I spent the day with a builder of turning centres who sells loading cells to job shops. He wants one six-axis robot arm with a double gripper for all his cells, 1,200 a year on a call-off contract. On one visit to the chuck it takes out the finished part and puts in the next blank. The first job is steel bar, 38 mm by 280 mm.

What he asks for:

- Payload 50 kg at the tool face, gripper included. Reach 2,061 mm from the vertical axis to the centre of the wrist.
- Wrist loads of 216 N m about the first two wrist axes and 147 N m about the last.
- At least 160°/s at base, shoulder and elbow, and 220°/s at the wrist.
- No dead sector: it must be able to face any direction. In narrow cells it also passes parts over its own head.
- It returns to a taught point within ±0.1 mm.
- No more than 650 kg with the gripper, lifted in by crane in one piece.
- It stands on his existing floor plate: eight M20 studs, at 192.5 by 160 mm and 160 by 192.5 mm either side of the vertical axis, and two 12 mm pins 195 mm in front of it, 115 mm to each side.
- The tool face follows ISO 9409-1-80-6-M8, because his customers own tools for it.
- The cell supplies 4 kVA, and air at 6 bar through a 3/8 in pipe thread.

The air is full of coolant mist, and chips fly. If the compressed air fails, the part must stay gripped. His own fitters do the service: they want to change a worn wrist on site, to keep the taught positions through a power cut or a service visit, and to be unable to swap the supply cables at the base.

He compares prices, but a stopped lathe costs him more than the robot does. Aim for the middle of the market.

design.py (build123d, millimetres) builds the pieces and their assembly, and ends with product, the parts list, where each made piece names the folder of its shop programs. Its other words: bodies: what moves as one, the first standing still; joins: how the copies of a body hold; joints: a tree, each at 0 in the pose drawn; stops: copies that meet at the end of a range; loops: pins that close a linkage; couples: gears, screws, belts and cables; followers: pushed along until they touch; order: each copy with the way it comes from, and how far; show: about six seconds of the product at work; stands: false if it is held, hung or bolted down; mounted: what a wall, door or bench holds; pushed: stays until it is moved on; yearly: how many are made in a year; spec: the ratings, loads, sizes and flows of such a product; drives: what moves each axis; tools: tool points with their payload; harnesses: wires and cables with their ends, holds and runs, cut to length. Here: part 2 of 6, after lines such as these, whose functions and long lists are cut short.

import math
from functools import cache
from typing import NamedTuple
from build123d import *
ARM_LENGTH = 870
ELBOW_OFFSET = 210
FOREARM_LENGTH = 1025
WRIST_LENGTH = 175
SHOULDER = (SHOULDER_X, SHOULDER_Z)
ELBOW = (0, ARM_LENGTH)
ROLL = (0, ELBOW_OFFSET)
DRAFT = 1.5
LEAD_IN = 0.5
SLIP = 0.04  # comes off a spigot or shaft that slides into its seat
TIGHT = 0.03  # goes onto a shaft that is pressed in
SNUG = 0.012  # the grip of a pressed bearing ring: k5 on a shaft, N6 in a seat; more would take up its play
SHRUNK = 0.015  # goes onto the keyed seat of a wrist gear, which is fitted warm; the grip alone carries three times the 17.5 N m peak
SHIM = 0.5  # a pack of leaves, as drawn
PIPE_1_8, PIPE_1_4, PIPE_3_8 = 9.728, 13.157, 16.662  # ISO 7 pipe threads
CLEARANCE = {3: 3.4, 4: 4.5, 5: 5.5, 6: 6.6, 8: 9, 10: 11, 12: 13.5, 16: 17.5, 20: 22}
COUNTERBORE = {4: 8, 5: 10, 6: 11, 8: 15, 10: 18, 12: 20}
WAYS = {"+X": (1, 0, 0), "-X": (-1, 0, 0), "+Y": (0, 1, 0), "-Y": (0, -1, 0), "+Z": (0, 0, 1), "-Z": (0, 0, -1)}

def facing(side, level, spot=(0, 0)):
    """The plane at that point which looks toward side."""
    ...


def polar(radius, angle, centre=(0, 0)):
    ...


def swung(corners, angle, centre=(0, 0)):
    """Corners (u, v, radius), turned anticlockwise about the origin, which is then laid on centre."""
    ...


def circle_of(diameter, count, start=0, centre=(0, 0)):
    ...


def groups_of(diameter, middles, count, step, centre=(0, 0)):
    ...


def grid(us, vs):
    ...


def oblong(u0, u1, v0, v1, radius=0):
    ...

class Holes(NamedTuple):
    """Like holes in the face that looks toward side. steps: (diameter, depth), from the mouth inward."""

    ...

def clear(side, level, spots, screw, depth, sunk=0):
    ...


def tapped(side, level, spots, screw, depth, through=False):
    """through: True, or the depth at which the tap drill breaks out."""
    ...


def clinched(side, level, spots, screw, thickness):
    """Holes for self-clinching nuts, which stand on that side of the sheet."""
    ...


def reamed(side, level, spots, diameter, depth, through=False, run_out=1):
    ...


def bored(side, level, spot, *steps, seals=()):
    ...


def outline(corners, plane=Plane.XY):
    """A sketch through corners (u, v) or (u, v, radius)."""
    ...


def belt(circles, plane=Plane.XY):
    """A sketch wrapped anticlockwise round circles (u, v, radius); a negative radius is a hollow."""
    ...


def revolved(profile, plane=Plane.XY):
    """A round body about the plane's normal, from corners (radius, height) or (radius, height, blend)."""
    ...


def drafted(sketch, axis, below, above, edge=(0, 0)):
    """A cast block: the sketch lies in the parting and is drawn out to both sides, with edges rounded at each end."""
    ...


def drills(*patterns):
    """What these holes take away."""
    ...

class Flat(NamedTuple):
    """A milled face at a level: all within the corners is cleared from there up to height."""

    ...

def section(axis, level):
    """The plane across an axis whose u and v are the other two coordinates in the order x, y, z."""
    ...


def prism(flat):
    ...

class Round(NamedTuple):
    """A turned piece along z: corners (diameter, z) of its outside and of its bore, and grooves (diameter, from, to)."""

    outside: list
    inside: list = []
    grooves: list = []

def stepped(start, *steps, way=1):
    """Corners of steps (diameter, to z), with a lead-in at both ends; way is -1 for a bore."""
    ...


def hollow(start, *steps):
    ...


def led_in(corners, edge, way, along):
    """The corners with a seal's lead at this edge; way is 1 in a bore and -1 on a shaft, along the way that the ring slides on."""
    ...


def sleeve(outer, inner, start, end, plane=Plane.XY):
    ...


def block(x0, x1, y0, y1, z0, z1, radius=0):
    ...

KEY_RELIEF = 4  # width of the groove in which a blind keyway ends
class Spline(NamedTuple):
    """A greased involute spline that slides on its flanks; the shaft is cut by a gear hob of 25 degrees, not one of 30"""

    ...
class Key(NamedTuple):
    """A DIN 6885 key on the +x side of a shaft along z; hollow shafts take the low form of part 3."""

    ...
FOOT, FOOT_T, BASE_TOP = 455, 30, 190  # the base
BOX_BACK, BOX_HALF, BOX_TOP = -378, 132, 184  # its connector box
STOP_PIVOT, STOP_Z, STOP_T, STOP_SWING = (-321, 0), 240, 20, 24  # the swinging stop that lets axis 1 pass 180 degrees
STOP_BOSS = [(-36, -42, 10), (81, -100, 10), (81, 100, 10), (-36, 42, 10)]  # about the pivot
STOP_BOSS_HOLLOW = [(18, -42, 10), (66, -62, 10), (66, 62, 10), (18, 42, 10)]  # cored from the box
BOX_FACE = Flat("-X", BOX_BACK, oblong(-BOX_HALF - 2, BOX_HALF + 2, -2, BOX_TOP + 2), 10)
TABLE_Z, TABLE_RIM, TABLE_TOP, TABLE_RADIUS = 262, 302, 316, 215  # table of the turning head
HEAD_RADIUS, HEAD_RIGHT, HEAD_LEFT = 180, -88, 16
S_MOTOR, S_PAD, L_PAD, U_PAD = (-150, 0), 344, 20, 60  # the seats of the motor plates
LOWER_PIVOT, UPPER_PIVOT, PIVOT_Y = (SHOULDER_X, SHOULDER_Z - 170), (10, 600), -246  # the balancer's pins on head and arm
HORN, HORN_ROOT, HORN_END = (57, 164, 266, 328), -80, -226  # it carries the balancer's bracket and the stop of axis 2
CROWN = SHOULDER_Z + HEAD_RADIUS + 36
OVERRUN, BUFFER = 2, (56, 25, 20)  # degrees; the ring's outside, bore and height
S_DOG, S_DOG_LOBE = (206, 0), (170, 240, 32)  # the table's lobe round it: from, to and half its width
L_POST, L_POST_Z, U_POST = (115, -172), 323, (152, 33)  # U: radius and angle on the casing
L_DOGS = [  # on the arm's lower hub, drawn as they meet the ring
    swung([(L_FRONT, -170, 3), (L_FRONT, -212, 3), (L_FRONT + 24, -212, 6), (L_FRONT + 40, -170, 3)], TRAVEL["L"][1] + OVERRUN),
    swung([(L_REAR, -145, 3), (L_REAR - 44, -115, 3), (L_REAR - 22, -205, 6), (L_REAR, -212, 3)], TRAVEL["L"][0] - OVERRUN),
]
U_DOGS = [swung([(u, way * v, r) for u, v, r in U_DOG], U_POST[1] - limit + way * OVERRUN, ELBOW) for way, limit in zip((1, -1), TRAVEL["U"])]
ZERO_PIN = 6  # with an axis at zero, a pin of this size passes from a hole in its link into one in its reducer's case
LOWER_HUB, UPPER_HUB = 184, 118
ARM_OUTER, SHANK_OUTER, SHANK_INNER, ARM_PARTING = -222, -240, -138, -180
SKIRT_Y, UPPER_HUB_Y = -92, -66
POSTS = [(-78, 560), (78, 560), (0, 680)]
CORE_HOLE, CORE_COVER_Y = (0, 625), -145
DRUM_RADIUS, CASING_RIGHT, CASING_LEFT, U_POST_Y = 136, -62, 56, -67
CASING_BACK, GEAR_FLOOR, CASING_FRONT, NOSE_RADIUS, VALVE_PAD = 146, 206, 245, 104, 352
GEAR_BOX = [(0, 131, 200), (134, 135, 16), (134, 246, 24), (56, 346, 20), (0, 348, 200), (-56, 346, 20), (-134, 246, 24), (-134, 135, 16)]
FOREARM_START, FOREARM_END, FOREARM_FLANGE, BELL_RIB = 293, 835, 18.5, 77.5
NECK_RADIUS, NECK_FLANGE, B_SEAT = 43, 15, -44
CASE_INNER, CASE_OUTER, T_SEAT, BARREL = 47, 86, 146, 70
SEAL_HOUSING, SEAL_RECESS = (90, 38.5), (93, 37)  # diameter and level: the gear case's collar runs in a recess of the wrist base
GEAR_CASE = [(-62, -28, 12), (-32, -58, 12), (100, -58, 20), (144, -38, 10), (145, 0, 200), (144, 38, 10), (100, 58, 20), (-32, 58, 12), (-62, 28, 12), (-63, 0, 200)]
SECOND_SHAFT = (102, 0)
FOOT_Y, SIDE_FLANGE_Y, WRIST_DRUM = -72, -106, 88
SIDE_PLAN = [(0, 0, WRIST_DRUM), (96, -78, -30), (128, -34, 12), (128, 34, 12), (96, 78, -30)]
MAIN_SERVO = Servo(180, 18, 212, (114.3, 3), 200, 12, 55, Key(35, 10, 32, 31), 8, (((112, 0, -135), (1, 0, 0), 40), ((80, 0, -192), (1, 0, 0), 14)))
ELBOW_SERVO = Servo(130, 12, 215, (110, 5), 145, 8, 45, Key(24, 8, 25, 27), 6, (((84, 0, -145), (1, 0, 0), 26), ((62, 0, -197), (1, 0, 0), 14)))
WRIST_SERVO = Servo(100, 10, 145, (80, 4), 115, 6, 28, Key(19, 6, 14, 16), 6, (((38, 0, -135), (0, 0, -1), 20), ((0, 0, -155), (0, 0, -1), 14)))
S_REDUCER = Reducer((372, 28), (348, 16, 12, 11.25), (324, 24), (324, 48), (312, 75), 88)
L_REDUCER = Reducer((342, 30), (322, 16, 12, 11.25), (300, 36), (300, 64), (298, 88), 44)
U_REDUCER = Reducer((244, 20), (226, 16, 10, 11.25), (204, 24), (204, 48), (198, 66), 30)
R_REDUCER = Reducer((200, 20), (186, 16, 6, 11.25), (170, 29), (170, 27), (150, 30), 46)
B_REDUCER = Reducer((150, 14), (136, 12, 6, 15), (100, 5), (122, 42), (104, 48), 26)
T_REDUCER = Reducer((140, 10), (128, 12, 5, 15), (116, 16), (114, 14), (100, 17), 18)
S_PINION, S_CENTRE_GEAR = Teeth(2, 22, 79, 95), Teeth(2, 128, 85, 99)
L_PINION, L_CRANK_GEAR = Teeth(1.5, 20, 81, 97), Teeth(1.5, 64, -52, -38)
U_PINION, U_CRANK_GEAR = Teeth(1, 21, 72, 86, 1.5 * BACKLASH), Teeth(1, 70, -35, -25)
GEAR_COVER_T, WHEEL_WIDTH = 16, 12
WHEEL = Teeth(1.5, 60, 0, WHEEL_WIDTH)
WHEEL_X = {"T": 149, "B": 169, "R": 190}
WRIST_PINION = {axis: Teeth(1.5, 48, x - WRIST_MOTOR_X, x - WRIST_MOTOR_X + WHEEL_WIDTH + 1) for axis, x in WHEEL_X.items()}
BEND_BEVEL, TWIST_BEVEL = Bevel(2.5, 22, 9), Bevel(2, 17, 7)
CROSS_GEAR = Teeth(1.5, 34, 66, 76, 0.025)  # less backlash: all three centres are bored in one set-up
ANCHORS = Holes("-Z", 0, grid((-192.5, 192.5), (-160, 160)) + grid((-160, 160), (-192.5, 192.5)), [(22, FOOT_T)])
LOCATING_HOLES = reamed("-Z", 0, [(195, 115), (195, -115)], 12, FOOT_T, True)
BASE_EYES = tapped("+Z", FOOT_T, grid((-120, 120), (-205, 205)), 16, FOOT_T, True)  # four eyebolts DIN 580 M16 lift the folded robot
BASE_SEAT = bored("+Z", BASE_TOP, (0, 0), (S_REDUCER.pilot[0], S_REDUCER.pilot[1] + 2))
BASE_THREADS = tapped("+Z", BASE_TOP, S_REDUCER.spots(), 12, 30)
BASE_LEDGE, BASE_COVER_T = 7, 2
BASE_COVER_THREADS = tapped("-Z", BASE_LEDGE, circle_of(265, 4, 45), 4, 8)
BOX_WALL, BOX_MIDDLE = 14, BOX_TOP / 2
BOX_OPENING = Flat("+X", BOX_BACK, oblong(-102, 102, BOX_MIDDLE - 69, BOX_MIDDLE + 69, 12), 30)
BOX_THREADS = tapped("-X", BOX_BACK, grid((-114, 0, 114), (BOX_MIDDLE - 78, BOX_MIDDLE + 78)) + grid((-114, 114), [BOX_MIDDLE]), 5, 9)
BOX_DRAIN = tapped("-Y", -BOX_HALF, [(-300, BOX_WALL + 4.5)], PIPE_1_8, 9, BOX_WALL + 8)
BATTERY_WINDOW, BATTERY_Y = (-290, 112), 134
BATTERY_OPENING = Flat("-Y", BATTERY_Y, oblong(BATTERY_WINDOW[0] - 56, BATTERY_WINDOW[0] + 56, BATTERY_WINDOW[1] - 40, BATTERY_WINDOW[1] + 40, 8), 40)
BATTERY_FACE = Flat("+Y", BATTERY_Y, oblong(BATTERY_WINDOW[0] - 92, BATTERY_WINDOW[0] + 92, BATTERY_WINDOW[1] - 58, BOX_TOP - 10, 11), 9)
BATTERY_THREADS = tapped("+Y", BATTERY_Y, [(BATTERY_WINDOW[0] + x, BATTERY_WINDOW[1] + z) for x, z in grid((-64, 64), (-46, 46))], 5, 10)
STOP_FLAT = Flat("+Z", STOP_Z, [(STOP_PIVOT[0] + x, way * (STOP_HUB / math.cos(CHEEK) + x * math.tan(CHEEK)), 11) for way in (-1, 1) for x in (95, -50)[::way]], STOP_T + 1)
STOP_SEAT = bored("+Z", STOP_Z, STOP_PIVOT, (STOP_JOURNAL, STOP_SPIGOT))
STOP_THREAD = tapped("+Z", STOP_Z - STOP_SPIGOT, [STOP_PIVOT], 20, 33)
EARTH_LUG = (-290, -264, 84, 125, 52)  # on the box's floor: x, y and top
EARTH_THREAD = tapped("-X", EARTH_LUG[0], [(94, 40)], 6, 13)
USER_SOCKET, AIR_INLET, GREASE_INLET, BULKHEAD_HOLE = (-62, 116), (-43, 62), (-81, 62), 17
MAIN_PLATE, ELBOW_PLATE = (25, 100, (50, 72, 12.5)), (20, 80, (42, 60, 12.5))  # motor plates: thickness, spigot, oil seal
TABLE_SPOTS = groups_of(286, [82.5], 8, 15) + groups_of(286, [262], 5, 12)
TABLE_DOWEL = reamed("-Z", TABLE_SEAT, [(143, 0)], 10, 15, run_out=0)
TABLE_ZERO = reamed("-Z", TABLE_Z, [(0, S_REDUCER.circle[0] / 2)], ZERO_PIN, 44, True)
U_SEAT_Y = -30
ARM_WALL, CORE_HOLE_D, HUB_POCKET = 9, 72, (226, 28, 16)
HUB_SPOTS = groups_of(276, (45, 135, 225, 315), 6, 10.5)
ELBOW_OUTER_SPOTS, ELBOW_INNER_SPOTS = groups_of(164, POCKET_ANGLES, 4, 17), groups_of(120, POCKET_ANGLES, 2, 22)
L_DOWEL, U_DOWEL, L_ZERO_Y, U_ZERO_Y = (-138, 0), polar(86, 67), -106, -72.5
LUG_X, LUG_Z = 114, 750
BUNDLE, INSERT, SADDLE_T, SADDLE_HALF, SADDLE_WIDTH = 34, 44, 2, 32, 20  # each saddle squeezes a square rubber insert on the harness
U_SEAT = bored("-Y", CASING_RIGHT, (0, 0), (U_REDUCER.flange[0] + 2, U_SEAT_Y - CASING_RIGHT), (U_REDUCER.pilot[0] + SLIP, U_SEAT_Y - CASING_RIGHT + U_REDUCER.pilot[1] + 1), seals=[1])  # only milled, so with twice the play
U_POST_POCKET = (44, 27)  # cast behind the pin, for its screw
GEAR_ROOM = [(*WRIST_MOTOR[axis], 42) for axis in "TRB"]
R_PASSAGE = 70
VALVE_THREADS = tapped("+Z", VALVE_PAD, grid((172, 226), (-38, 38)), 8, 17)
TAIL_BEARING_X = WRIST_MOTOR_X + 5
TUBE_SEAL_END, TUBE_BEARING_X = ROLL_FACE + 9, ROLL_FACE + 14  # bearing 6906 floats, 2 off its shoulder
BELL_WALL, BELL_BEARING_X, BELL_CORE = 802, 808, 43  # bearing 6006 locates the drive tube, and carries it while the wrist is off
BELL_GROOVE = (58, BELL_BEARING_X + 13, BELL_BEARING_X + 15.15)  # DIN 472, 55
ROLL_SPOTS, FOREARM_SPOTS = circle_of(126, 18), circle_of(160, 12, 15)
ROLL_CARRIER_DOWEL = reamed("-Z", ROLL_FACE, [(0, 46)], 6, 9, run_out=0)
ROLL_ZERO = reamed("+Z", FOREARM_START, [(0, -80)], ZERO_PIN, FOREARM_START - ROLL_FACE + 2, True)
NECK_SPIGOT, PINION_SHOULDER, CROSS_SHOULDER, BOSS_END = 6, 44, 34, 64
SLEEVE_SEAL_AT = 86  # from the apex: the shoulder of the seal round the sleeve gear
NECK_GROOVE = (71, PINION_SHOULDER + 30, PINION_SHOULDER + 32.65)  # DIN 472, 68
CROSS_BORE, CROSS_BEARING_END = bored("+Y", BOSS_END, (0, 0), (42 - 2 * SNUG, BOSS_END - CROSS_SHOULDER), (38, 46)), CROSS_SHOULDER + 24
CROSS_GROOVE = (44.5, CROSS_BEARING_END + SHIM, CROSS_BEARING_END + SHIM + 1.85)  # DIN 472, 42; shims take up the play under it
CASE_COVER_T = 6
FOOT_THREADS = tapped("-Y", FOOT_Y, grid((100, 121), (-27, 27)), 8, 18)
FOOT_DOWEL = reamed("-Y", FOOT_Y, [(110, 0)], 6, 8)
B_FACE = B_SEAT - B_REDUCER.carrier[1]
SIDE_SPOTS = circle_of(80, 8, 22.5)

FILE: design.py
SIDE_FOOT_HOLES = Holes("-Y", SIDE_FLANGE_Y, FOOT_THREADS.spots, [(18, 10), (CLEARANCE[8], FOOT_Y - SIDE_FLANGE_Y)])
SIDE_DOWEL = reamed("+Y", FOOT_Y, FOOT_DOWEL.spots, 6, 9)
SIDE_CARRIER_DOWEL = reamed("+Y", B_FACE, [(-40, 0)], 6, 9)
SIDE_ZERO = reamed("+Z", WRIST_DRUM, [(0, -79)], ZERO_PIN, 27, True)
DRUM_THREADS = tapped("-Y", SIDE_FLANGE_Y, circle_of(162, 6, 30), 4, 9)
DRUM_COVER = Round([(173, 0), (173, 3), (171, 4), (152, 4), (140, 13), (132, 16), (122, 17)], [(144, 0), (126, 11), (0, 11), (0, 17)])
DRUM_HOLES = clear("+Z", 4, DRUM_THREADS.spots, 4, 4)
DRUM_GREASE = tapped("+Z", 17, [(40, 0)], PIPE_1_8, 6, True)
CASE_GREASE = tapped("+Y", CASE_OUTER + CASE_COVER_T, [(-34, 0), (122, 0)], PIPE_1_8, CASE_COVER_T, True)  # inlet and outlet
TOOL_FLANGE_T = WRIST_LENGTH - T_SEAT - T_REDUCER.carrier[1]
TOOL_FLANGE = Round(stepped(-TOOL_FLANGE_T - 3, (60 - SLIP, -TOOL_FLANGE_T), (100, 0)))  # ISO 9409-1-80-6-M8; it closes the wrist's grease room
TOOL_PILOT = bored("+Z", 0, (0, 0), (50, 6))
TOOL_THREADS = tapped("+Z", 0, circle_of(80, 6, 30), 8, TOOL_FLANGE_T, True)
TOOL_DOWEL = reamed("+Z", 0, [(40, 0)], 8, TOOL_FLANGE_T, True)
TOOL_FLANGE_HOLES = clear("+Z", 0, groups_of(80, range(60, 360, 60), 2, 20), 6, TOOL_FLANGE_T, 6.5)  # in pairs between the tool's threads


# ---------------------------------------------------------------- gears and shafts
def input_blank(servo, hub, teeth, sunk=0):
    """A gear that is keyed on a motor's shaft and drawn against its end by one central screw; z = 0 is the motor's flange."""
    start, root = servo.pilot[1] + 2, teeth.module * (teeth.count - 3)
    neck = servo.shaft + 4.5 if root < hub else teeth.start  # the hob runs out behind the teeth
    bore = [(servo.key.shaft, servo.shaft), (CLEARANCE[servo.end_screw], teeth.end - sunk), *([(COUNTERBORE[servo.end_screw], teeth.end)] if sunk else [])]
    outside = stepped(start, (hub, neck), (teeth.tip, teeth.end))
    if root < hub:
        outside[2:3] = [(hub, neck - 5.5), (hub - 4, neck)]  # DIN 3760 lead: this hub is pushed through an oil seal
    return Round(outside, hollow(start, *bore), [(root, neck, teeth.start)] if root < hub else [])


SERVO = {"S": MAIN_SERVO, "L": MAIN_SERVO, "U": ELBOW_SERVO, "R": WRIST_SERVO, "B": WRIST_SERVO, "T": WRIST_SERVO}
PINION = {"S": S_PINION, "L": L_PINION, "U": U_PINION, **WRIST_PINION}
PINION_SUNK = {"S": 9, "L": 0, "U": 0, "R": 7, "B": 7, "T": 0}
PINION_HUB = {"S": MAIN_PLATE[2][0], "L": MAIN_PLATE[2][0], "U": ELBOW_PLATE[2][0], "R": 32, "B": 32, "T": 32}
PINION_BLANK = {axis: input_blank(SERVO[axis], PINION_HUB[axis], PINION[axis], PINION_SUNK[axis]) for axis in SERVO}
# At the floor of each blind bore the slotting tool and the grinding wheel run out in a groove: diameter, from, to
PINION_RELIEF = {axis: (math.ceil(math.hypot(2 * servo.key.roof, servo.key.width)), servo.shaft - KEY_RELIEF, servo.shaft) for axis, servo in SERVO.items()}
# At the wrist motors' peak no key's flank bears more than 110 MPa, even without the hub's grip
WHEEL_BORE = {"T": 14, "B": 28, "R": 45}
WHEEL_SHAPE = {
    "T": stepped(TAIL_BEARING_X + 0.5 - WHEEL_X["T"], (30 + SNUG, TAIL_BEARING_X + 9 - WHEEL_X["T"]), (35, 0), (WHEEL.tip, WHEEL_WIDTH)),  # the tail bearing is pressed on this hub
    "B": stepped(-2, (42, 0), (WHEEL.tip, WHEEL_WIDTH), (42, WHEEL_WIDTH + 1)),  # it floats with the tube's end between the twist wheel and the roll reducer's shaft
    "R": stepped(0, (WHEEL.tip, WHEEL_WIDTH), (60, 24)),
}
WHEEL_BLANK = {axis: Round(shape, hollow(shape[0][1], (WHEEL_BORE[axis], shape[-1][1]))) for axis, shape in WHEEL_SHAPE.items()}
PULLER_THREADS = tapped("-Z", 0, circle_of(70, 2, 90), 6, WHEEL_WIDTH, True)
HUB_BACK, HUB_FRONT = ({axis: WHEEL_X[axis] + shape[k][1] for axis, shape in WHEEL_SHAPE.items()} for k in (0, -1))
WHEEL_KEY = {axis: Key(WHEEL_BORE[axis], width, length, (HUB_BACK[axis] + HUB_FRONT[axis]) / 2, axis != "T") for axis, width, length in (("T", 5, 20), ("B", 8, 14), ("R", 14, 22))}
CIRCLIP = {17: (16.2, 1, 2.3), 20: (19, 1.2, 2.6), 28: (26.6, 1.5, 3.2), 30: (28.6, 1.5, 3.5), 40: (37.5, 1.75, 4.4), 45: (42.5, 1.75, 4.7)}  # DIN 471: groove, thickness, width
BORE_CIRCLIP = {42: (CROSS_GROOVE[0], 1.75, 4.1), 52: (55, 2, 4.7), 55: (BELL_GROOVE[0], 2, 5), 68: (NECK_GROOVE[0], 2.5, 6.1)}  # DIN 472


def groove(shaft, face, way):
    """The groove of a circlip that bears on a face and lies on that side of it."""
    return (CIRCLIP[shaft][0], *sorted((face, face + way * (CIRCLIP[shaft][1] + 0.1))))


def wheel_seat(axis, start, shaft):
    """The rear end of the drive tube: its key seat and grooves pass under the lip of the oil seal, which a cone then opens."""
    seat = WHEEL_BORE[axis] + SHRUNK
    return [(seat - 2 * LEAD_IN, start), (seat, start + LEAD_IN), (seat, HUB_FRONT[axis] + 4), (shaft, HUB_FRONT[axis] + 7)]


def wheel_grooves(axis):
    return [groove(WHEEL_BORE[axis], HUB_BACK[axis], -1), groove(WHEEL_BORE[axis], HUB_FRONT[axis], 1)]


# Every bevel gear is set along its axis by a pack of shim leaves; where bearings lie between two packs, leaves go from one to the other
SHIM_RING = {14: 20, 17: 24, 20: 28, 35: 41.8, 40: 50}  # DIN 988
# The wrist plugs in: its two bevel gears end in splines, which slide on the tube and on the shaft in it, with 2 mm of room along the forearm.
# At the motors' peak of 17.5 N m the flanks bear 3 and 10 MPa, and the necks behind them 14 and 43.
TUBE_SPLINE, SHAFT_SPLINE = Spline(41, run_out=12), Spline(24)
SMALL_BEVEL_BACK, BEND_BEVEL_BACK, SHAFT_SEAL_BACK = 26, 37, 87  # from the apex, as are the next
SLEEVE_WAYS, STUB_TEETH, COUPLING_WAYS, COUPLING_END = (136, 156), (101, 115), (102, 117), 135
# the tube and the shaft lie along z, at their distances from the elbow
TUBE_START, TUBE_END, SHAFT_END = HUB_BACK["B"] - 3.5, FOREARM_LENGTH - SLEEVE_WAYS[0] - 2, FOREARM_LENGTH - COUPLING_WAYS[1]
TUBE_TEETH = (TUBE_END - 20, TUBE_END)
SLEEVE_MOUTH, SPLINE_RING, SPLINE_RING_AT = (30.2, 183), (27, 2), TUBE_TEETH[0] - 17  # this O-ring, bore and cord, keeps the grease in both splines
TUBE_RINGS = [(TUBE_BEARING_X, -1), (TUBE_BEARING_X + 9, 1), (BELL_BEARING_X, -1), (BELL_GROOVE[1], 1)]
DRIVE_TUBE = Round(
    [*wheel_seat("B", TUBE_START, 30), *stepped(0, (30, TUBE_BEARING_X - 1), (30 + SNUG, BELL_GROOVE[1] + 1), (30 - SLIP, TUBE_TEETH[0] - TUBE_SPLINE.run_out), (TUBE_SPLINE.tip, TUBE_END))[2:-3], *TUBE_SPLINE.nose(*TUBE_TEETH)],
    hollow(TUBE_START, (19, TUBE_END)),
    [*wheel_grooves("B"), *[groove(30, *ring) for ring in TUBE_RINGS], (SPLINE_RING[0], SPLINE_RING_AT - 1.35, SPLINE_RING_AT + 1.35), TUBE_SPLINE.neck(TUBE_TEETH[0])],
)
BEND_BEVEL_FRONT = BEND_BEVEL.blank()[0][1]
CROSS_KEY = Key(20, 6, 14, 66.5)
SHANK_KEY, SHANK_END = {"B": Key(17, 5, 28, 55), "T": Key(14, 5, 20, 38)}, {"B": 73, "T": 49}  # of the gears that sit in the reducers' hollow input shafts
SHANK_THREAD = {axis: tapped("+Z", SHANK_END[axis], [(0, 0)], screw, depth) for axis, screw, depth in (("B", 6, 16), ("T", 4, 10))}
BEVEL_BEARING_BACK, NOSE_BEARING_BACK = SMALL_BEVEL_BACK + SHIM + 7, 75  # bearings 6804 and 6903, on the twist bevel gear's shank
INNER_SHAFT = Round(stepped(HUB_BACK["T"] + 0.5, (WHEEL_BORE["T"] + SHRUNK, HUB_FRONT["T"]), (17, FOREARM_LENGTH - COUPLING_END - 1), (16 + TIGHT, SHAFT_END)))  # it would whirl at 3,400 rpm, and runs at 2,460
INNER_SHAFT_THREAD = tapped("-Z", INNER_SHAFT.outside[0][1], [(0, 0)], 5, 12.5)
COUPLING = Round(
    [(19, COUPLING_WAYS[0]), (22, COUPLING_WAYS[0] + 3), *stepped(0, (22, COUPLING_END))[2:]],
    [(SHAFT_SPLINE.bore + 2 * SHAFT_SPLINE.lead, COUPLING_WAYS[0]), (SHAFT_SPLINE.bore, COUPLING_WAYS[0] + SHAFT_SPLINE.lead), *hollow(0, (SHAFT_SPLINE.bore, COUPLING_WAYS[1]), (16, COUPLING_END))[2:]],
)
COUPLING_PIN, COUPLING_PIN_AT = (4, 20), 126
COUPLING_HOLE, INNER_SHAFT_HOLE = (reamed("+X", diameter / 2, [(0, z)], COUPLING_PIN[0], diameter, True) for diameter, z in ((22, COUPLING_PIN_AT), (17, FOREARM_LENGTH - COUPLING_PIN_AT)))


def bevel_outside(bevel, shoulder, *steps):
    """The blank's cone, a shoulder (diameter, to z) and the steps behind it."""
    return [*bevel.blank(), (shoulder[0], bevel.blank()[-1][1]), *stepped(0, shoulder, *steps)[2:]]


SMALL_BEVEL = Round(
    [*bevel_outside(TWIST_BEVEL, (24, SMALL_BEVEL_BACK), (20 + SNUG, BEVEL_BEARING_BACK + 4), (19.2, NOSE_BEARING_BACK - 7), (17 + SNUG, NOSE_BEARING_BACK + 0.5), (17, SHAFT_SEAL_BACK + 1.5))[:-1], *SHAFT_SPLINE.nose(*STUB_TEETH)],
    [],
    [groove(20, BEVEL_BEARING_BACK + SHIM, 1), groove(17, NOSE_BEARING_BACK, 1), SHAFT_SPLINE.neck(STUB_TEETH[0])],
)
TWIST_WHEEL = Round(bevel_outside(TWIST_BEVEL, (21, SMALL_BEVEL_BACK), (SHANK_KEY["T"].shaft + SHRUNK, SHANK_END["T"])))
BEND_WHEEL = Round(bevel_outside(BEND_BEVEL, (32, BEND_BEVEL_BACK), (SHANK_KEY["B"].shaft + SHRUNK, SHANK_END["B"])))
BEND_PINION = Round(
    [*BEND_BEVEL.blank(), (BEND_BEVEL.blank()[-1][0], PINION_SHOULDER - SHIM), (40 + SNUG, PINION_SHOULDER - SHIM), (40 + SNUG, SLEEVE_SEAL_AT + 10), (37.5, SLEEVE_SEAL_AT + 14), *stepped(0, (37.5, SLEEVE_MOUTH[1]))[2:]],
    [
        *hollow(BEND_BEVEL_FRONT, (32 - SNUG, BEVEL_BEARING_BACK), (30, NOSE_BEARING_BACK + 2.5))[:-1],
        *[(28, SHAFT_SEAL_BACK - 7), (28, SHAFT_SEAL_BACK), (26.2, SHAFT_SEAL_BACK), (26.2, SLEEVE_WAYS[0])],  # the seal's seat, and a way through for the broach
        *[(TUBE_SPLINE.bore, SLEEVE_WAYS[0]), (TUBE_SPLINE.bore, SLEEVE_WAYS[1] - TUBE_SPLINE.lead), (TUBE_SPLINE.bore + 2 * TUBE_SPLINE.lead, SLEEVE_WAYS[1])],
        *led_in([(SLEEVE_MOUTH[0], SLEEVE_WAYS[1]), SLEEVE_MOUTH], SLEEVE_MOUTH, 1, -1),
    ],
    [groove(40, NECK_GROOVE[1] + SHIM, 1)],
)
CROSS_SHAFT = Round(bevel_outside(TWIST_BEVEL, (26, CROSS_SHOULDER - SHIM), (20 + SNUG, CROSS_GEAR.end - 0.5)))
CROSS_THREAD = tapped("+Z", CROSS_SHAFT.outside[-1][1], [(0, 0)], 6, 17)
CROSS_GEAR_BLANK = Round(stepped(CROSS_BEARING_END, (32, CROSS_GEAR.start), (CROSS_GEAR.tip, CROSS_GEAR.end)), hollow(CROSS_BEARING_END, (20, CROSS_GEAR.end)))
IDLER_BLANK = Round(stepped(CROSS_GEAR.start, (CROSS_GEAR.tip, CROSS_GEAR.end)), hollow(CROSS_GEAR.start, (28, CROSS_GEAR.end - 9), (32 - SNUG, CROSS_GEAR.end)))  # bearing 6002
IDLER_PIN = Round(stepped(BOSS_END - 2.5, (10 - SLIP, BOSS_END), (19, CROSS_GEAR.end - 9), (15, CROSS_GEAR.end)), hollow(BOSS_END - 2.5, (CLEARANCE[6], CROSS_GEAR.end)))
O_RING_CORD, O_RING_GROOVE, O_RING_Z = 3, (2.4, 4), -10
CABLE_TUBE_RINGS, CABLE_TUBE_COLLAR = (BASE_TOP + 30, TABLE_Z + 38), (BASE_TOP + 43, TABLE_Z + 30.6)  # the collar lies between the reducer's carrier and the head
CABLE_TUBE_D, CABLE_TUBE_FOOT, CABLE_TUBE_TOP = S_REDUCER.bore - 0.3, BASE_TOP - S_REDUCER.pilot[1] - 3, TABLE_TOP + 9  # it lines the whole reducer, and stands above the table
BOOT_BORE, BOOT_WALL, BOOT_SKIRT, BOOT_BAND = CABLE_TUBE_D - 0.4, 3, 10, 9  # it is stretched over the tube
BOOT_WAYS = [((15, 16), 32, 15, 250), ((-12, 18), 25, 45, 115)]  # place, size, lean and bearing of each bundle; they lie against each other, and lean apart
CABLE_TUBE = Round(
    stepped(CABLE_TUBE_FOOT, (CABLE_TUBE_D, CABLE_TUBE_COLLAR[0]), (93, CABLE_TUBE_COLLAR[1]), (CABLE_TUBE_D, CABLE_TUBE_TOP)),
    [(84, CABLE_TUBE_FOOT), (78, CABLE_TUBE_FOOT + 10), (78, CABLE_TUBE_TOP - 10), (82, CABLE_TUBE_TOP)],
    [(S_REDUCER.bore - 2 * O_RING_GROOVE[0], z - O_RING_GROOVE[1] / 2, z + O_RING_GROOVE[1] / 2) for z in CABLE_TUBE_RINGS],
)

# ---------------------------------------------------------------- valve box, on its own frame at the middle of its underside
VALVE_BOX, VALVE_BOX_T, VALVE_COVER_T, VALVE_LIP, VALVE_SPACER_LENGTH = (340, 196, 62), 3, 2, 26, 19
VALVE_PLATE, VALVE_PLATE_T = oblong(-68, 90, -45, 75, 6), 4
VALVE_BOX_AT = (225, -15, VALVE_PAD + VALVE_SPACER_LENGTH + VALVE_PLATE_T)
VALVE_SPACER = Round(stepped(0, (20, VALVE_SPACER_LENGTH)), hollow(0, (CLEARANCE[8], VALVE_SPACER_LENGTH)))
VALVE_TRAY_HOLES = clear("+Z", VALVE_BOX_T, [(x - VALVE_BOX_AT[0], y - VALVE_BOX_AT[1]) for x, y in VALVE_THREADS.spots], 8, VALVE_BOX_T)
GLAND, PG21, GLAND_HOLE, GROMMET_HOLE = (-30, 34), 28.3, 28.8, 28  # DIN 40430
ELBOW_SADDLE = (-123, -72)
TERMINAL_AT, TERMINAL_SPOTS = (0, -60), [(-38, 0), (38, 0)]
VALVE_TRAY_FIXINGS = clear("-Z", 0, [(ELBOW_SADDLE[0] + x, ELBOW_SADDLE[1]) for x in (-SADDLE_HALF, SADDLE_HALF)] + [(x, TERMINAL_AT[1]) for x, _ in TERMINAL_SPOTS], 5, VALVE_BOX_T)
VALVE_COVER_SPOTS = [(-140, 18), (140, 18)]
VALVE_LIP_NUTS = [clinched(side, WAYS[side][1] * (VALVE_BOX_T - VALVE_BOX[1] / 2), VALVE_COVER_SPOTS, 4, VALVE_BOX_T) for side in ("+Y", "-Y")]
VALVE_COVER_HOLES = [clear(side, WAYS[side][1] * (VALVE_BOX[1] / 2 + VALVE_COVER_T), VALVE_COVER_SPOTS, 4, VALVE_COVER_T) for side in ("-Y", "+Y")]
VENT = Holes("+Y", VALVE_BOX[1] / 2 + VALVE_COVER_T, [(10, 40)], [(BULKHEAD_HOLE, VALVE_COVER_T)])  # a hose leads the valves' common exhaust to the silencer here

# ---------------------------------------------------------------- tool, along z from the tool flange's face
DRESS_Z, DRESS_T = 7, 5
DRESS_SPOTS = circle_of(T_REDUCER.circle[0], 4)
DRESS_SPACER_LENGTH = WRIST_LENGTH + DRESS_Z - T_SEAT - T_REDUCER.flange[1]
DRESS_SPACER = Round(stepped(0, (12, DRESS_SPACER_LENGTH)), hollow(0, (CLEARANCE[6], DRESS_SPACER_LENGTH)))
HOLDER_AT, HOLDER_SPOTS, HOLDER_FOOT, HOLDER_HEIGHT, CONDUIT = (100, 120), [(0, -36), (0, 36)], 7, 34, 28
SENSOR_AT, SENSOR_SPOTS = (-112, -45), [(0, -16), (0, 16)]
HOLDER_THREADS = tapped("+Z", DRESS_Z + DRESS_T, [(HOLDER_AT[0], HOLDER_AT[1] + y) for _, y in HOLDER_SPOTS], 5, DRESS_T, True)
SENSOR, HOOD_T = (36, 52, 50), 2
HOOD_HOLES = clear("-X", -SENSOR[0] / 2 - HOOD_T, [(0, 16), (0, 30)], 4, HOOD_T)
UNION_LENGTH, ADAPTER_END = 108, 150
UNION_SPOTS = circle_of(112, 6)
ADAPTER = Round([(79, UNION_LENGTH - 4), (80 - SLIP, UNION_LENGTH - 3.5), (80 - SLIP, UNION_LENGTH), (146, UNION_LENGTH), (149, UNION_LENGTH + 1.5), (149, 127), (145, 129), (140, 129), (140, 144), (134, ADAPTER_END)], hollow(UNION_LENGTH - 4, (16, ADAPTER_END)))
ADAPTER_HOLES = clear("+Z", ADAPTER_END, UNION_SPOTS, 8, ADAPTER_END - UNION_LENGTH, 18)
ADAPTER_THREADS = tapped("+Z", ADAPTER_END, [(-21, 0), (21, 0)], 12, 28)
ADAPTER_DOWELS = reamed("+Z", ADAPTER_END, [(0, -36), (0, 36)], 6, 8)
ADAPTER_CLOCK = reamed("-Z", UNION_LENGTH, [(0, 58)], 6, 8)
VEE_CENTRE, VEE_FACE, VEE_HALF, VEE_TOP = 200, 88, 45, 294  # the grippers' axes meet at the centre, square to each other
VEE_APEX = VEE_CENTRE + VEE_FACE * math.sqrt(2)
VEE_OUTLINE = [(way * y, z, r) for way in (1, -1) for y, z, r in [(46, ADAPTER_END, 0), (54, 196, 20), (104, VEE_APEX - 104, 4), (VEE_APEX - VEE_TOP, VEE_TOP, 0)][::way]]
VEE_HOLES = clear("+Z", VEE_TOP, ADAPTER_THREADS.spots, 12, VEE_TOP - ADAPTER_END, 108)
VEE_DOWELS = reamed("-Z", ADAPTER_END, ADAPTER_DOWELS.spots, 6, 9)
VEE_TIE_THREADS = [tapped(side, WAYS[side][0] * VEE_HALF, [(-26, 200), (26, 200), (0, 250)], 6, 10) for side in ("-X", "+X")]  # for hose clips
GRIPPER_TILTS = (-45, 45)
GRIPPER_THREADS = tapped("+Z", 0, grid((-35, 35), (-30, 30)), 8, 18)  # on a gripper's frame: z along its fingers, y along its stroke
GRIPPER_DOWELS = reamed("+Z", 0, [(-33, 0), (33, 0)], 6, 8, run_out=0)
GRIPPER_FRAMES = [Pos(0, 0, VEE_CENTRE) * Rot(tilt, 0, 0) * Pos(0, 0, VEE_FACE) for tilt in GRIPPER_TILTS]
GRIPPER_HEIGHT, JAW_TOP, STROKE = 80, 128, 30
BAR, BAR_Z = (38, 280), 250
FINGER_HALF, FINGER_FOOT, FINGER_TIP, FINGER_GAP = 25, 166, 278, 10
OVERTRAVEL = 3  # what a jaw has left of its stroke when the bar stops it
VEE_ROOT = BAR[0] / 2 / math.sin(math.radians(60)) - OVERTRAVEL
VEE_MOUTH = (VEE_ROOT - FINGER_GAP) * math.tan(math.radians(60))
FINGER_OUTLINE = [(FINGER_GAP, JAW_TOP, 0), (118, JAW_TOP, 0), (118, FINGER_FOOT, 10), (54, FINGER_FOOT, 10), (54, FINGER_TIP - 22, 0), (36, FINGER_TIP, 0), (FINGER_GAP, FINGER_TIP, 0), (FINGER_GAP, BAR_Z + VEE_MOUTH, 0), (VEE_ROOT, BAR_Z, 10), (FINGER_GAP, BAR_Z - VEE_MOUTH, 0)]
FINGER_HOLES = clear("+Z", FINGER_FOOT, [(0, 75), (0, 98)], 10, FINGER_FOOT - JAW_TOP, 14)
FINGER_DOWELS = reamed("-Z", JAW_TOP, [(-15, 30), (15, 108)], 6, 8)
FINGER_TOOLING_HOLE = Holes("+X", FINGER_HALF, [(34, 146)], [(6, 2 * FINGER_HALF)])


# ---------------------------------------------------------------- further sizes of bought parts
BEARING = {6002: (15, 32, 9), 6006: (30, 55, 13), 6008: (40, 68, 15), 6804: (20, 32, 7), 6903: (17, 30, 7), 6906: (30, 47, 9), 6912: (60, 85, 13), 7004: (20, 42, 12), 22205: (25, 52, 23)}
SET_SCREW, TIE_MOUNT_T = (8, 16), 3
SEAL_OVERSIZE = 0.25  # DIN 3760, on the rubber rim
REDUCER = {"S": S_REDUCER, "L": L_REDUCER, "U": U_REDUCER, "R": R_REDUCER, "B": B_REDUCER, "T": T_REDUCER}
INPUT_TEETH = {"S": S_CENTRE_GEAR, "L": L_CRANK_GEAR, "U": U_CRANK_GEAR}
CRANK = {axis: PINION[axis].module * (PINION[axis].count + INPUT_TEETH[axis].count) / 2 for axis in "LU"}
T_APEX = SECOND_SHAFT[0] - T_SEAT  # the bevel gears' apex on the reducer's frame
JOURNAL = {"S": (124, 44, 86), "L": (34, -39, 56), "U": (24, -27, 38), "R": (52, HUB_FRONT["R"] - CASING_FRONT, 27), "B": (28, B_SEAT + BEND_BEVEL_BACK + SHIM, 44), "T": (24, T_APEX + SMALL_BEVEL_BACK + SHIM, 11)}
INPUT_BORE = {"S": 96, "R": 33}
APEX, INPUT_SCREW_SEAT = {"B": B_SEAT, "T": T_APEX}, {"B": 36, "T": 9}
CASE_ZERO = {  # axis 6 is set from a gauge on the tool flange's pilot and dowel
    "S": reamed("+Z", S_REDUCER.flange[1], TABLE_ZERO.spots, ZERO_PIN, 12),
    "L": reamed("+X", L_REDUCER.flange[0] / 2, [(0, HEAD_RIGHT - L_ZERO_Y)], ZERO_PIN, 12),
    "U": reamed("-X", -U_REDUCER.body[0] / 2, [(0, U_SEAT_Y - U_ZERO_Y)], ZERO_PIN, 10),
    "R": reamed("+Z", R_REDUCER.body[1], ROLL_ZERO.spots, ZERO_PIN, 10),
    "B": reamed("+Y", B_REDUCER.body[0] / 2, [(0, B_SEAT - SIDE_ZERO.spots[0][1])], ZERO_PIN, 6),
    "T": reamed("+Z", T_REDUCER.flange[1], [polar(T_REDUCER.circle[0] / 2, 30)], ZERO_PIN, 7),
}
CASE_TAPPED = {"S": [tapped("-Z", -S_REDUCER.pilot[1], [(-118, GREASE_INLET[0])], PIPE_1_8, 8)], "T": [tapped("+Z", T_REDUCER.flange[1], DRESS_SPOTS, 6, T_REDUCER.flange[1], True)]}

CARRIER_HOLES = {
    "S": [tapped("+Z", S_REDUCER.carrier[1], TABLE_SPOTS, 12, 25, 26.5), reamed("+Z", S_REDUCER.carrier[1], TABLE_DOWEL.spots, 10, 12)],
    "L": [tapped("+Z", L_REDUCER.carrier[1], HUB_SPOTS, 12, 21, 23.5), reamed("+Z", L_REDUCER.carrier[1], [L_DOWEL], 10, 12)],
    "U": [tapped("+Z", U_REDUCER.carrier[1], ELBOW_OUTER_SPOTS, 12, 21, 22), tapped("+Z", U_REDUCER.carrier[1], ELBOW_INNER_SPOTS, 10, 21, 22), reamed("+Z", U_REDUCER.carrier[1], [U_DOWEL], 10, 12)],
    "R": [tapped("+Z", R_REDUCER.carrier[1], ROLL_SPOTS, 8, 18), reamed("+Z", R_REDUCER.carrier[1], ROLL_CARRIER_DOWEL.spots, 6, 8)],
    "B": [tapped("+Z", B_REDUCER.carrier[1], SIDE_SPOTS, 8, 14), reamed("+Z", B_REDUCER.carrier[1], SIDE_CARRIER_DOWEL.spots, 6, 8)],
    "T": [tapped("+Z", T_REDUCER.carrier[1], TOOL_FLANGE_HOLES.spots, 6, 13), reamed("+Z", T_REDUCER.carrier[1], TOOL_DOWEL.spots, 8, 8), bored("+Z", T_REDUCER.carrier[1], (0, 0), (60, 4))],
}
UNION_HOLES = clear("+Z", UNION_LENGTH, TOOL_THREADS.spots, 8, UNION_LENGTH, UNION_LENGTH - 20)
UNION_THREADS = tapped("+Z", UNION_LENGTH, UNION_SPOTS, 8, 18)
UNION_DOWEL = reamed("-Z", 0, TOOL_DOWEL.spots, 8, 9)
PORT_BLOCK = Rot(0, 0, 60)
UNION_SOCKETS = Holes("+X", 126, [(-13, 94), (13, 94)], [(12, 8)], "tapped")  # IEC 61076-2-101, M12 x 1
STATOR_PORTS, STATOR_SOCKET = -36, Holes("-X", -86, [(85, 44)], [(12, 8)], "tapped")
# The stator rides on the rotor alone, 2 clear of the dress plate; one shoulder screw in a radial slot of the plate keeps it from turning
STATOR_Z, STATOR_SCREW, STATOR_SLOT = DRESS_Z + DRESS_T + 2, (8, 10, 6, 11), (13, 8.6)  # the screw's shoulder and thread, each with its length
STATOR_POCKETS = Holes("-Z", STATOR_Z, DRESS_SPOTS, [(14, 6)])
STATOR_THREADS = tapped("-Z", STATOR_Z, [(-52, 118)], 6, 13)
UNION_CLOCK = reamed("+Z", UNION_LENGTH, ADAPTER_CLOCK.spots, 6, 9)
AIR_BLOCK, AIR_BLOCK_PORTS = Rot(0, 0, 190), Holes("+X", 88, [(-14, 94), (14, 94)], [(12, 10)])
SENSOR_THREADS = [tapped("-Z", 0, SENSOR_SPOTS, 4, 8.5), tapped("-X", -SENSOR[0] / 2, HOOD_HOLES.spots, 4, 8)]
GRIPPER_HOLES = clear("+Z", GRIPPER_HEIGHT, GRIPPER_THREADS.spots, 8, GRIPPER_HEIGHT, 56)
GRIPPER_SPARE_HOLES = [*[Holes(side, WAYS[side][0] * VEE_HALF, [(-56, 34), (56, 34)], [(12, 8)]) for side in ("-X", "+X")], Holes("+Z", GRIPPER_HEIGHT, grid((-35, 35), (-85, 85)), [(10, 8)])]
JAW_THREADS = tapped("+Z", JAW_TOP, FINGER_HOLES.spots, 10, 20)
JAW_DOWELS, GRIPPER_BODY_DOWELS = reamed("+Z", JAW_TOP, FINGER_DOWELS.spots, 6, 9), reamed("-Z", 0, GRIPPER_DOWELS.spots, 6, 9)
WORKPIECE = Round(stepped(-BAR[1] / 2, (BAR[0], BAR[1] / 2)))


# ---------------------------------------------------------------- the skin: each link as it leaves the sand
@cache
def base_skin():
    half = FOOT / 2
    with BuildPart() as skin:
        add(drafted(outline(oblong(-half, half, -half, half, 30)), "Z", 0, FOOT_T, (0, 4)))
        add(revolved([(0, 0), (214, 0), (213, FOOT_T + 2), (200, FOOT_T + 4, 10), (187, BASE_TOP - 30), (186, BASE_TOP), (0, BASE_TOP)]))
        add(drafted(outline(oblong(BOX_BACK - 8, -120, -BOX_HALF, BOX_HALF, 8)), "Z", 0, BOX_TOP, (0, 3)))
        for angle in (0, 90, 270):  # ribs
            loft([Rot(0, 0, angle) * outline(oblong(150, out, -wide, wide, 6), section("Z", z)) for z, out, wide in ((10, 224, 20), (BASE_TOP - 22, 190, 14))])
        add(drafted(outline(oblong(BATTERY_WINDOW[0] - 80, BATTERY_WINDOW[0] + 80, BOX_HALF - 14, BATTERY_Y + 7, 5)), "Z", 0, BOX_TOP - 12))  # seat of the battery plate
        add(drafted(outline(swung(STOP_BOSS, 0, STOP_PIVOT), section("Z", BOX_TOP - 6)), "Z", 0, STOP_Z + STOP_T - BOX_TOP + 6, (0, 3)))
    return skin.part


@cache
def head_skin():
    x, z = SHOULDER
    upright = [(x, z, HEAD_RADIUS), (22, 352, -32), (62, 288, 12), (196, 288, 12), (268, 322, -48)]
    with BuildPart() as skin:
        add(revolved([(0, TABLE_Z), (TABLE_RADIUS, TABLE_Z), (TABLE_RADIUS, TABLE_RIM, 8), (0, TABLE_TOP)]))
        add(drafted(belt(upright, Plane.XZ), "Y", -HEAD_RIGHT, HEAD_LEFT, (3, 9)))
        add(revolved([(0, 0), (160, 0), (156, L_PAD), (0, L_PAD)], facing("+Y", 0, SHOULDER)))
        add(drafted(outline(oblong(x - 26, x + 26, z + 150, CROWN, 8), Plane.XZ), "Y", 62, 4, (3, 3)))  # boss on the crown
        add(drafted(outline(oblong(S_MOTOR[0] - 95, S_MOTOR[0] + 93, TABLE_Z + 14, S_PAD + 5, 9), Plane.XZ), "Y", 90.5, 90.5, (3, 3)))
        add(drafted(outline(oblong(*HORN, 14), section("Y", HORN_ROOT)), "Y", HORN_ROOT - HORN_END, 0))
        add(drafted(outline(oblong(*S_DOG_LOBE[:2], TABLE_Z, TABLE_TOP + 2, 8), Plane.XZ), "Y", S_DOG_LOBE[2], S_DOG_LOBE[2], (4, 4)))
    return skin.part


def arm_shank(wall=0):
    """The shank with both ends: its plan is drawn from the parting, and its cranked faces are cut across it."""
    waist = [(612, 290, -500 - wall), (1001, 660, -900 - wall)]
    plan = [(0, 0, 172 - wall), *waist, (*ELBOW, UPPER_HUB - wall), *[(-u, v, r) for u, v, r in waist[::-1]]]
    outer = [(ARM_OUTER + wall, -200), (ARM_OUTER + wall, 210, 900), (SHANK_OUTER + wall, 440, 900), (SHANK_OUTER + wall, 850, 300), (-208 + wall, 1020)]
    inner = [(-112 - wall, 1020), (-112 - wall, 780, 150), (SHANK_INNER - wall, 715, 150), (SHANK_INNER - wall, 540, 500), (-112 - wall, 300, 500), (-112 - wall, -200)]
    with BuildPart() as shank:
        add(drafted(belt(plan, section("Y", ARM_PARTING)), "Y", 70, 80))
        extrude(outline(outer + inner, Plane.YZ), 200, both=True, mode=Mode.INTERSECT)
        for way, radius in ((-1, 26), (1, 22)):
            flank = Shell([face for face in shank.faces() if face.normal_at().Y * way > 0.5])
            fillet([edge for edge in flank.edges() if abs(edge.center().X) > 1 or edge.geom_type != GeomType.LINE], radius - wall)
    return shank.part


@cache
def arm_skin():
    reach = ARM_PARTING - PIVOT_Y
    with BuildPart() as skin:
        add(arm_shank())
        add(revolved([(0, ARM_PARTING - 16), (LOWER_HUB - 16, ARM_PARTING - 16), (LOWER_HUB, ARM_PARTING - 5, 10), (LOWER_HUB - 2.5, SKIRT_Y), (0, SKIRT_Y)], facing("+Y", 0)))
        add(revolved([(0, ARM_PARTING), (UPPER_HUB - 2, ARM_PARTING), (UPPER_HUB - 6, UPPER_HUB_Y), (0, UPPER_HUB_Y)], facing("+Y", 0, ELBOW)))
        for spot, radius in ((UPPER_PIVOT, 36), *((spot, 15) for spot in POSTS)):  # pads for the balancer and the cable bridge
            add(revolved([(0, reach - 26), (radius + 9, reach - 26), (radius, reach), (0, reach)], facing("-Y", ARM_PARTING, spot)))
        add(revolved([(0, 0), (54, 0, 2), (57, 14), (0, 14)], facing("+Y", CORE_COVER_Y, CORE_HOLE)), mode=Mode.SUBTRACT)  # the core hole's cover lies sunk
        for x in (-LUG_X, LUG_X - 24):  # lifting bosses
            add(sleeve(34, 0, x, x + 24, facing("+X", 0, (ARM_PARTING, LUG_Z))) & drafted(outline(oblong(x, x + 24, LUG_Z - 20, LUG_Z + 20), section("Y", ARM_PARTING)), "Y", 20, 20))
        for dog in L_DOGS:
            add(drafted(outline(dog, section("Y", ARM_PARTING)), "Y", 18, 18, (2, 2)))
        for dog in U_DOGS:  # with its draft, it has its size at the buffer's edge
            taper = (U_POST_Y - BUFFER[2] - ARM_PARTING) * math.tan(math.radians(DRAFT))
            plan = Face(outline(dog, section("Y", ARM_PARTING)).face().outer_wire().offset_2d(taper))
            add(drafted(plan, "Y", 8, UPPER_HUB_Y - 2 - ARM_PARTING, (2, 2)))
    return skin.part


@cache
def casing_skin():
    side = [(0, 0, DRUM_RADIUS), (140, -72, 14), (120, 70, 125), (222, 190, 20), (170, 190, 20), (138, 130, -10)]
    with BuildPart() as skin:
        add(drafted(belt(side, Plane.XZ), "Y", -CASING_RIGHT, CASING_LEFT, (6, 10)))
        add(revolved([(0, 0), (106, 0), (100, U_PAD), (0, U_PAD)], facing("+Y", 0)))
        extrude(outline(GEAR_BOX, section("X", CASING_BACK)), GEAR_FLOOR + 2 - CASING_BACK, dir=WAYS["+X"])
        loft([outline(corners, section("X", x)) for x, corners in ((GEAR_FLOOR + 2, GEAR_BOX), (CASING_FRONT - 12, [(y * 0.7, ELBOW_OFFSET + (z - ELBOW_OFFSET) * 0.7, r * 0.7) for y, z, r in GEAR_BOX]))])
        add(revolved([(0, CASING_BACK + 14), (NOSE_RADIUS - 22, CASING_BACK + 14), (NOSE_RADIUS, GEAR_FLOOR - 12, 20), (NOSE_RADIUS, CASING_FRONT), (0, CASING_FRONT)], facing("+X", 0, ROLL)))
        add(drafted(outline(oblong(CASING_BACK + 6, CASING_FRONT - 5, 270, VALVE_PAD + 4, 5), Plane.XZ), "Y", 54, 54, (3, 3)))  # pad for the valve box
        add(drafted(belt([(140, -52, 6), (130, 66, 78), (188, 112, 10), (122, 84, 8), (0, 0, -134)], section("Y", CASING_RIGHT + 1)), "Y", 3.5, 0, (1.5, 0)))  # raised panel on the chin
        add(revolved([(0, -8), (BUFFER[0] / 2, -8), (BUFFER[0] / 2 - 0.5, 0), (0, 0)], facing("-Y", U_POST_Y, polar(*U_POST))))  # boss of the stop
        add(pocket("+Y", CASING_LEFT, polar(*U_POST), *U_POST_POCKET), mode=Mode.SUBTRACT)
        mouth = U_SEAT.corners()[0][0] / 2
        add(revolved([(0, 0), (mouth, 0), (mouth + 6, 6), (0, 6)], facing("-Y", CASING_RIGHT)), mode=Mode.SUBTRACT)  # the reducer's lead-in runs on across it
        for y, z, radius in ((121, 238, 18), (126, 160, 12)):  # lobes along the gear box
            add([revolved([(0, CASING_BACK + 3), (radius, CASING_BACK + 5, 3), (radius, GEAR_FLOOR - 22, 20), (0, GEAR_FLOOR + 2)], facing("+X", 0, (way * y, z))) for way in (-1, 1)])
    return skin.part


@cache
def forearm_skin():
    start, end = FOREARM_START, FOREARM_END
    profile = [(0, start), (88, start), (88, start + FOREARM_FLANGE), (69, start + FOREARM_FLANGE), (68, 420, 60), (60, 455, 60), (57, 726, 6), (74, 738, 8), (75, end), (0, end)]
    with BuildPart() as skin:
        add(revolved(profile, facing("+X", 0)))
        for angle in (0, 90, 180, 270):  # ribs along the bell
            loft([Rot(angle, 0, 0) * outline(oblong(748 - grow, end - 8 + grow, -8 - grow, 8 + grow, 3), section("Z", z)) for z, grow in ((71, 5), (BELL_RIB, 0))])
        for side in ("-Y", "+Y"):  # flats for the maker's name
            loft([outline(oblong(445 - grow, 712 + grow / 2, -50, 50), section("Y", y * WAYS[side][1])) for y, grow in ((53, 0), (72, 20))], mode=Mode.SUBTRACT)
    return skin.part


@cache
def wrist_base_skin():
    back = FOREARM_END - FOREARM_LENGTH
    neck = [(0, back), (74, back), (74, back + NECK_FLANGE), (54, back + NECK_FLANGE), (54, back + NECK_FLANGE + 5), (52.5, -156), (55, -154, 2), (55, -149, 2), (50.5, -146), (NECK_RADIUS, -130, 40), (NECK_RADIUS, -30), (30, -10), (0, -10)]
    head = [(0, B_SEAT), (74, B_SEAT), (74, B_SEAT + 11, 3), (56, B_SEAT + 22, 6), (56, 41, 8), (39, 45), (0, 45)]
    with BuildPart() as skin:
        add(revolved(neck, facing("+X", 0)))
        add(revolved(head, facing("+Y", 0)))
        for angle in (0, 90, 180, 270):  # lugs on the neck's ring
            loft([Rot(angle, 0, 0) * outline(oblong(x0, x1, -half, half, 3), section("Z", z)) for z, x0, x1, half in ((42, -166, -134, 10), (63, -161, -147, 7))])
    return skin.part


@cache
def wrist_body_skin():
    with BuildPart() as skin:
        add(prism(Flat("+Y", CASE_INNER - 1, GEAR_CASE, CASE_OUTER - CASE_INNER + 1)))
        add(drafted(outline(oblong(-90, 170, CASE_INNER, 120)), "Z", 70, 70), mode=Mode.INTERSECT)
        add(sleeve(SEAL_HOUSING[0], 0, SEAL_RECESS[1], CASE_INNER + 3, facing("+Y", 0)) & drafted(outline(oblong(-90, 90, SEAL_HOUSING[1], 120)), "Z", 70, 70))
        add(revolved([(0, 71), (24, 72, 6), (BARREL, 105, 12), (BARREL, T_SEAT), (0, T_SEAT)], facing("+X", 0)))
        add(revolved([(0, 10), (28, 10), (28, 60), (0, 60)], facing("+Y", 0, SECOND_SHAFT)))
        add(drafted(outline(oblong(88, 138, FOOT_Y - 5, -20, 3)), "Z", 42, 42, (3, 3)))
    return skin.part


@cache
def side_flange_skin():
    return drafted(belt(SIDE_PLAN, section("Y", FOOT_Y)), "Y", FOOT_Y - SIDE_FLANGE_Y, 0)


# ---------------------------------------------------------------- the rooms that cores and green sand leave
def pocket(side, level, spot, diameter, depth, blend=6):
    """A round cast pocket, with its draft."""
    return revolved([(0, 0), (diameter / 2 + depth * math.tan(math.radians(2)), 0), (diameter / 2, -depth, blend), (0, -depth)], facing(side, level, spot))


@cache
def base_room():
    with BuildPart() as room:
        add(revolved([(0, 0), (142, 0), (140, BASE_LEDGE), (125, BASE_LEDGE), (125, 24), (184, 24, 10), (173, 128, 20), (154, 148, 10), (154, BASE_TOP), (0, BASE_TOP)]))
        add(drafted(outline(oblong(BOX_BACK + BOX_WALL + 2, -110, BOX_WALL - BOX_HALF, BOX_HALF - BOX_WALL, 10), section("Z", 40)), "Z", 40 - BOX_WALL, BOX_TOP - BOX_WALL - 40, (6, 6)))
        add([prism(BOX_OPENING), prism(BATTERY_OPENING)])
        add(drafted(outline(swung(STOP_BOSS_HOLLOW, 0, STOP_PIVOT), section("Z", BOX_TOP - 2 * BOX_WALL)), "Z", 0, STOP_Z - BOX_TOP + 8, (0, 6)))
        add(sleeve(284, 250, BASE_LEDGE, 24), mode=Mode.SUBTRACT)  # the cover's ledge runs all round
        add(block(*EARTH_LUG[:4], BOX_WALL - 4, EARTH_LUG[4], 3), mode=Mode.SUBTRACT)
    return room.part


@cache
def head_room():
    """The grease room under the motor's pad."""
    return revolved([(0, TABLE_Z + 26), (74, TABLE_Z + 26, 10), (74, S_PAD - 16, 10), (0, S_PAD - 16)], facing("+Z", 0, S_MOTOR))


def foot_hollow(above=0):
    """In the foot of the head's upright."""
    return drafted(outline(oblong(68, 206, 314, 372, 14), section("Y", L_PAD + 4)), "Y", L_PAD - HEAD_RIGHT - 16, above, (8, 0))


@cache
def arm_room():
    with BuildPart() as room:
        add(arm_shank(ARM_WALL))
        add(block(-180, 180, -260, -100, 100, ARM_LENGTH - 55), mode=Mode.INTERSECT)
        add([sleeve(diameter, 0, -260, -100, facing("+Y", 0, hub)) for diameter, hub in ((2 * LOWER_HUB + 8, (0, 0)), (2 * UPPER_HUB, ELBOW))], mode=Mode.SUBTRACT)
        add(block(-45, 45, -172, -139, 120, 230, 14))  # window into the lower hub
        for spot, radius, depth in ((UPPER_PIVOT, 32, 28), *((spot, 12, 28) for spot in POSTS)):  # bosses behind the threads
            add(revolved([(0, 0), (radius + 10, 0), (radius, depth, 5), (0, depth)], facing("+Y", PIVOT_Y, spot)), mode=Mode.SUBTRACT)
        add(revolved([(0, -11), (60, -11, 4), (68, 4), (0, 4)], facing("+Y", CORE_COVER_Y, CORE_HOLE)), mode=Mode.SUBTRACT)
        add(sleeve(CORE_HOLE_D, 0, -30, 0, facing("+Y", CORE_COVER_Y, CORE_HOLE)))
    return room.part


def chin_hollow(above=0):
    return drafted(belt([(140, -44, 15), (198, 56, 30), (198, 85, 25), (*polar(*U_POST), -40), (134, 27, 14), (0, 0, -122)], section("Y", CASING_LEFT)), "Y", 80, above, (10, 0))


@cache
def gear_room():
    with BuildPart() as room:
        extrude(belt(GEAR_ROOM, section("X", CASING_BACK)), GEAR_FLOOR - CASING_BACK, dir=WAYS["+X"])
        fillet(room.faces().sort_by(Axis.X)[-1].edges(), 3)
        add(sleeve(R_PASSAGE, 0, GEAR_FLOOR, CASING_FRONT, facing("+X", 0, ROLL)))
    return room.part


def forearm_room():
    return revolved([(0, FOREARM_START), (48, FOREARM_START), (48, 312, 6), (60, 326, 6), (59, 400, 40), (46, 440, 40), (46, 735, 8), (63, 750, 8), (63, 790, 8), (51, BELL_WALL, 8), (BELL_CORE / 2, BELL_WALL), (BELL_CORE / 2, FOREARM_END), (0, FOREARM_END)], facing("+X", 0))


# ---------------------------------------------------------------- castings
def make_base():
    with BuildPart() as base:
        add(base_skin())
        add(base_room(), mode=Mode.SUBTRACT)
        add([prism(flat) for flat in (BOX_FACE, BATTERY_FACE, STOP_FLAT)], mode=Mode.SUBTRACT)
        add(drills(BASE_SEAT, STOP_SEAT), mode=Mode.SUBTRACT)
        add(drills(BASE_THREADS, STOP_THREAD, ANCHORS, LOCATING_HOLES, BASE_EYES, BOX_THREADS, BATTERY_THREADS, BASE_COVER_THREADS, EARTH_THREAD, BOX_DRAIN), mode=Mode.SUBTRACT)
    return base.part
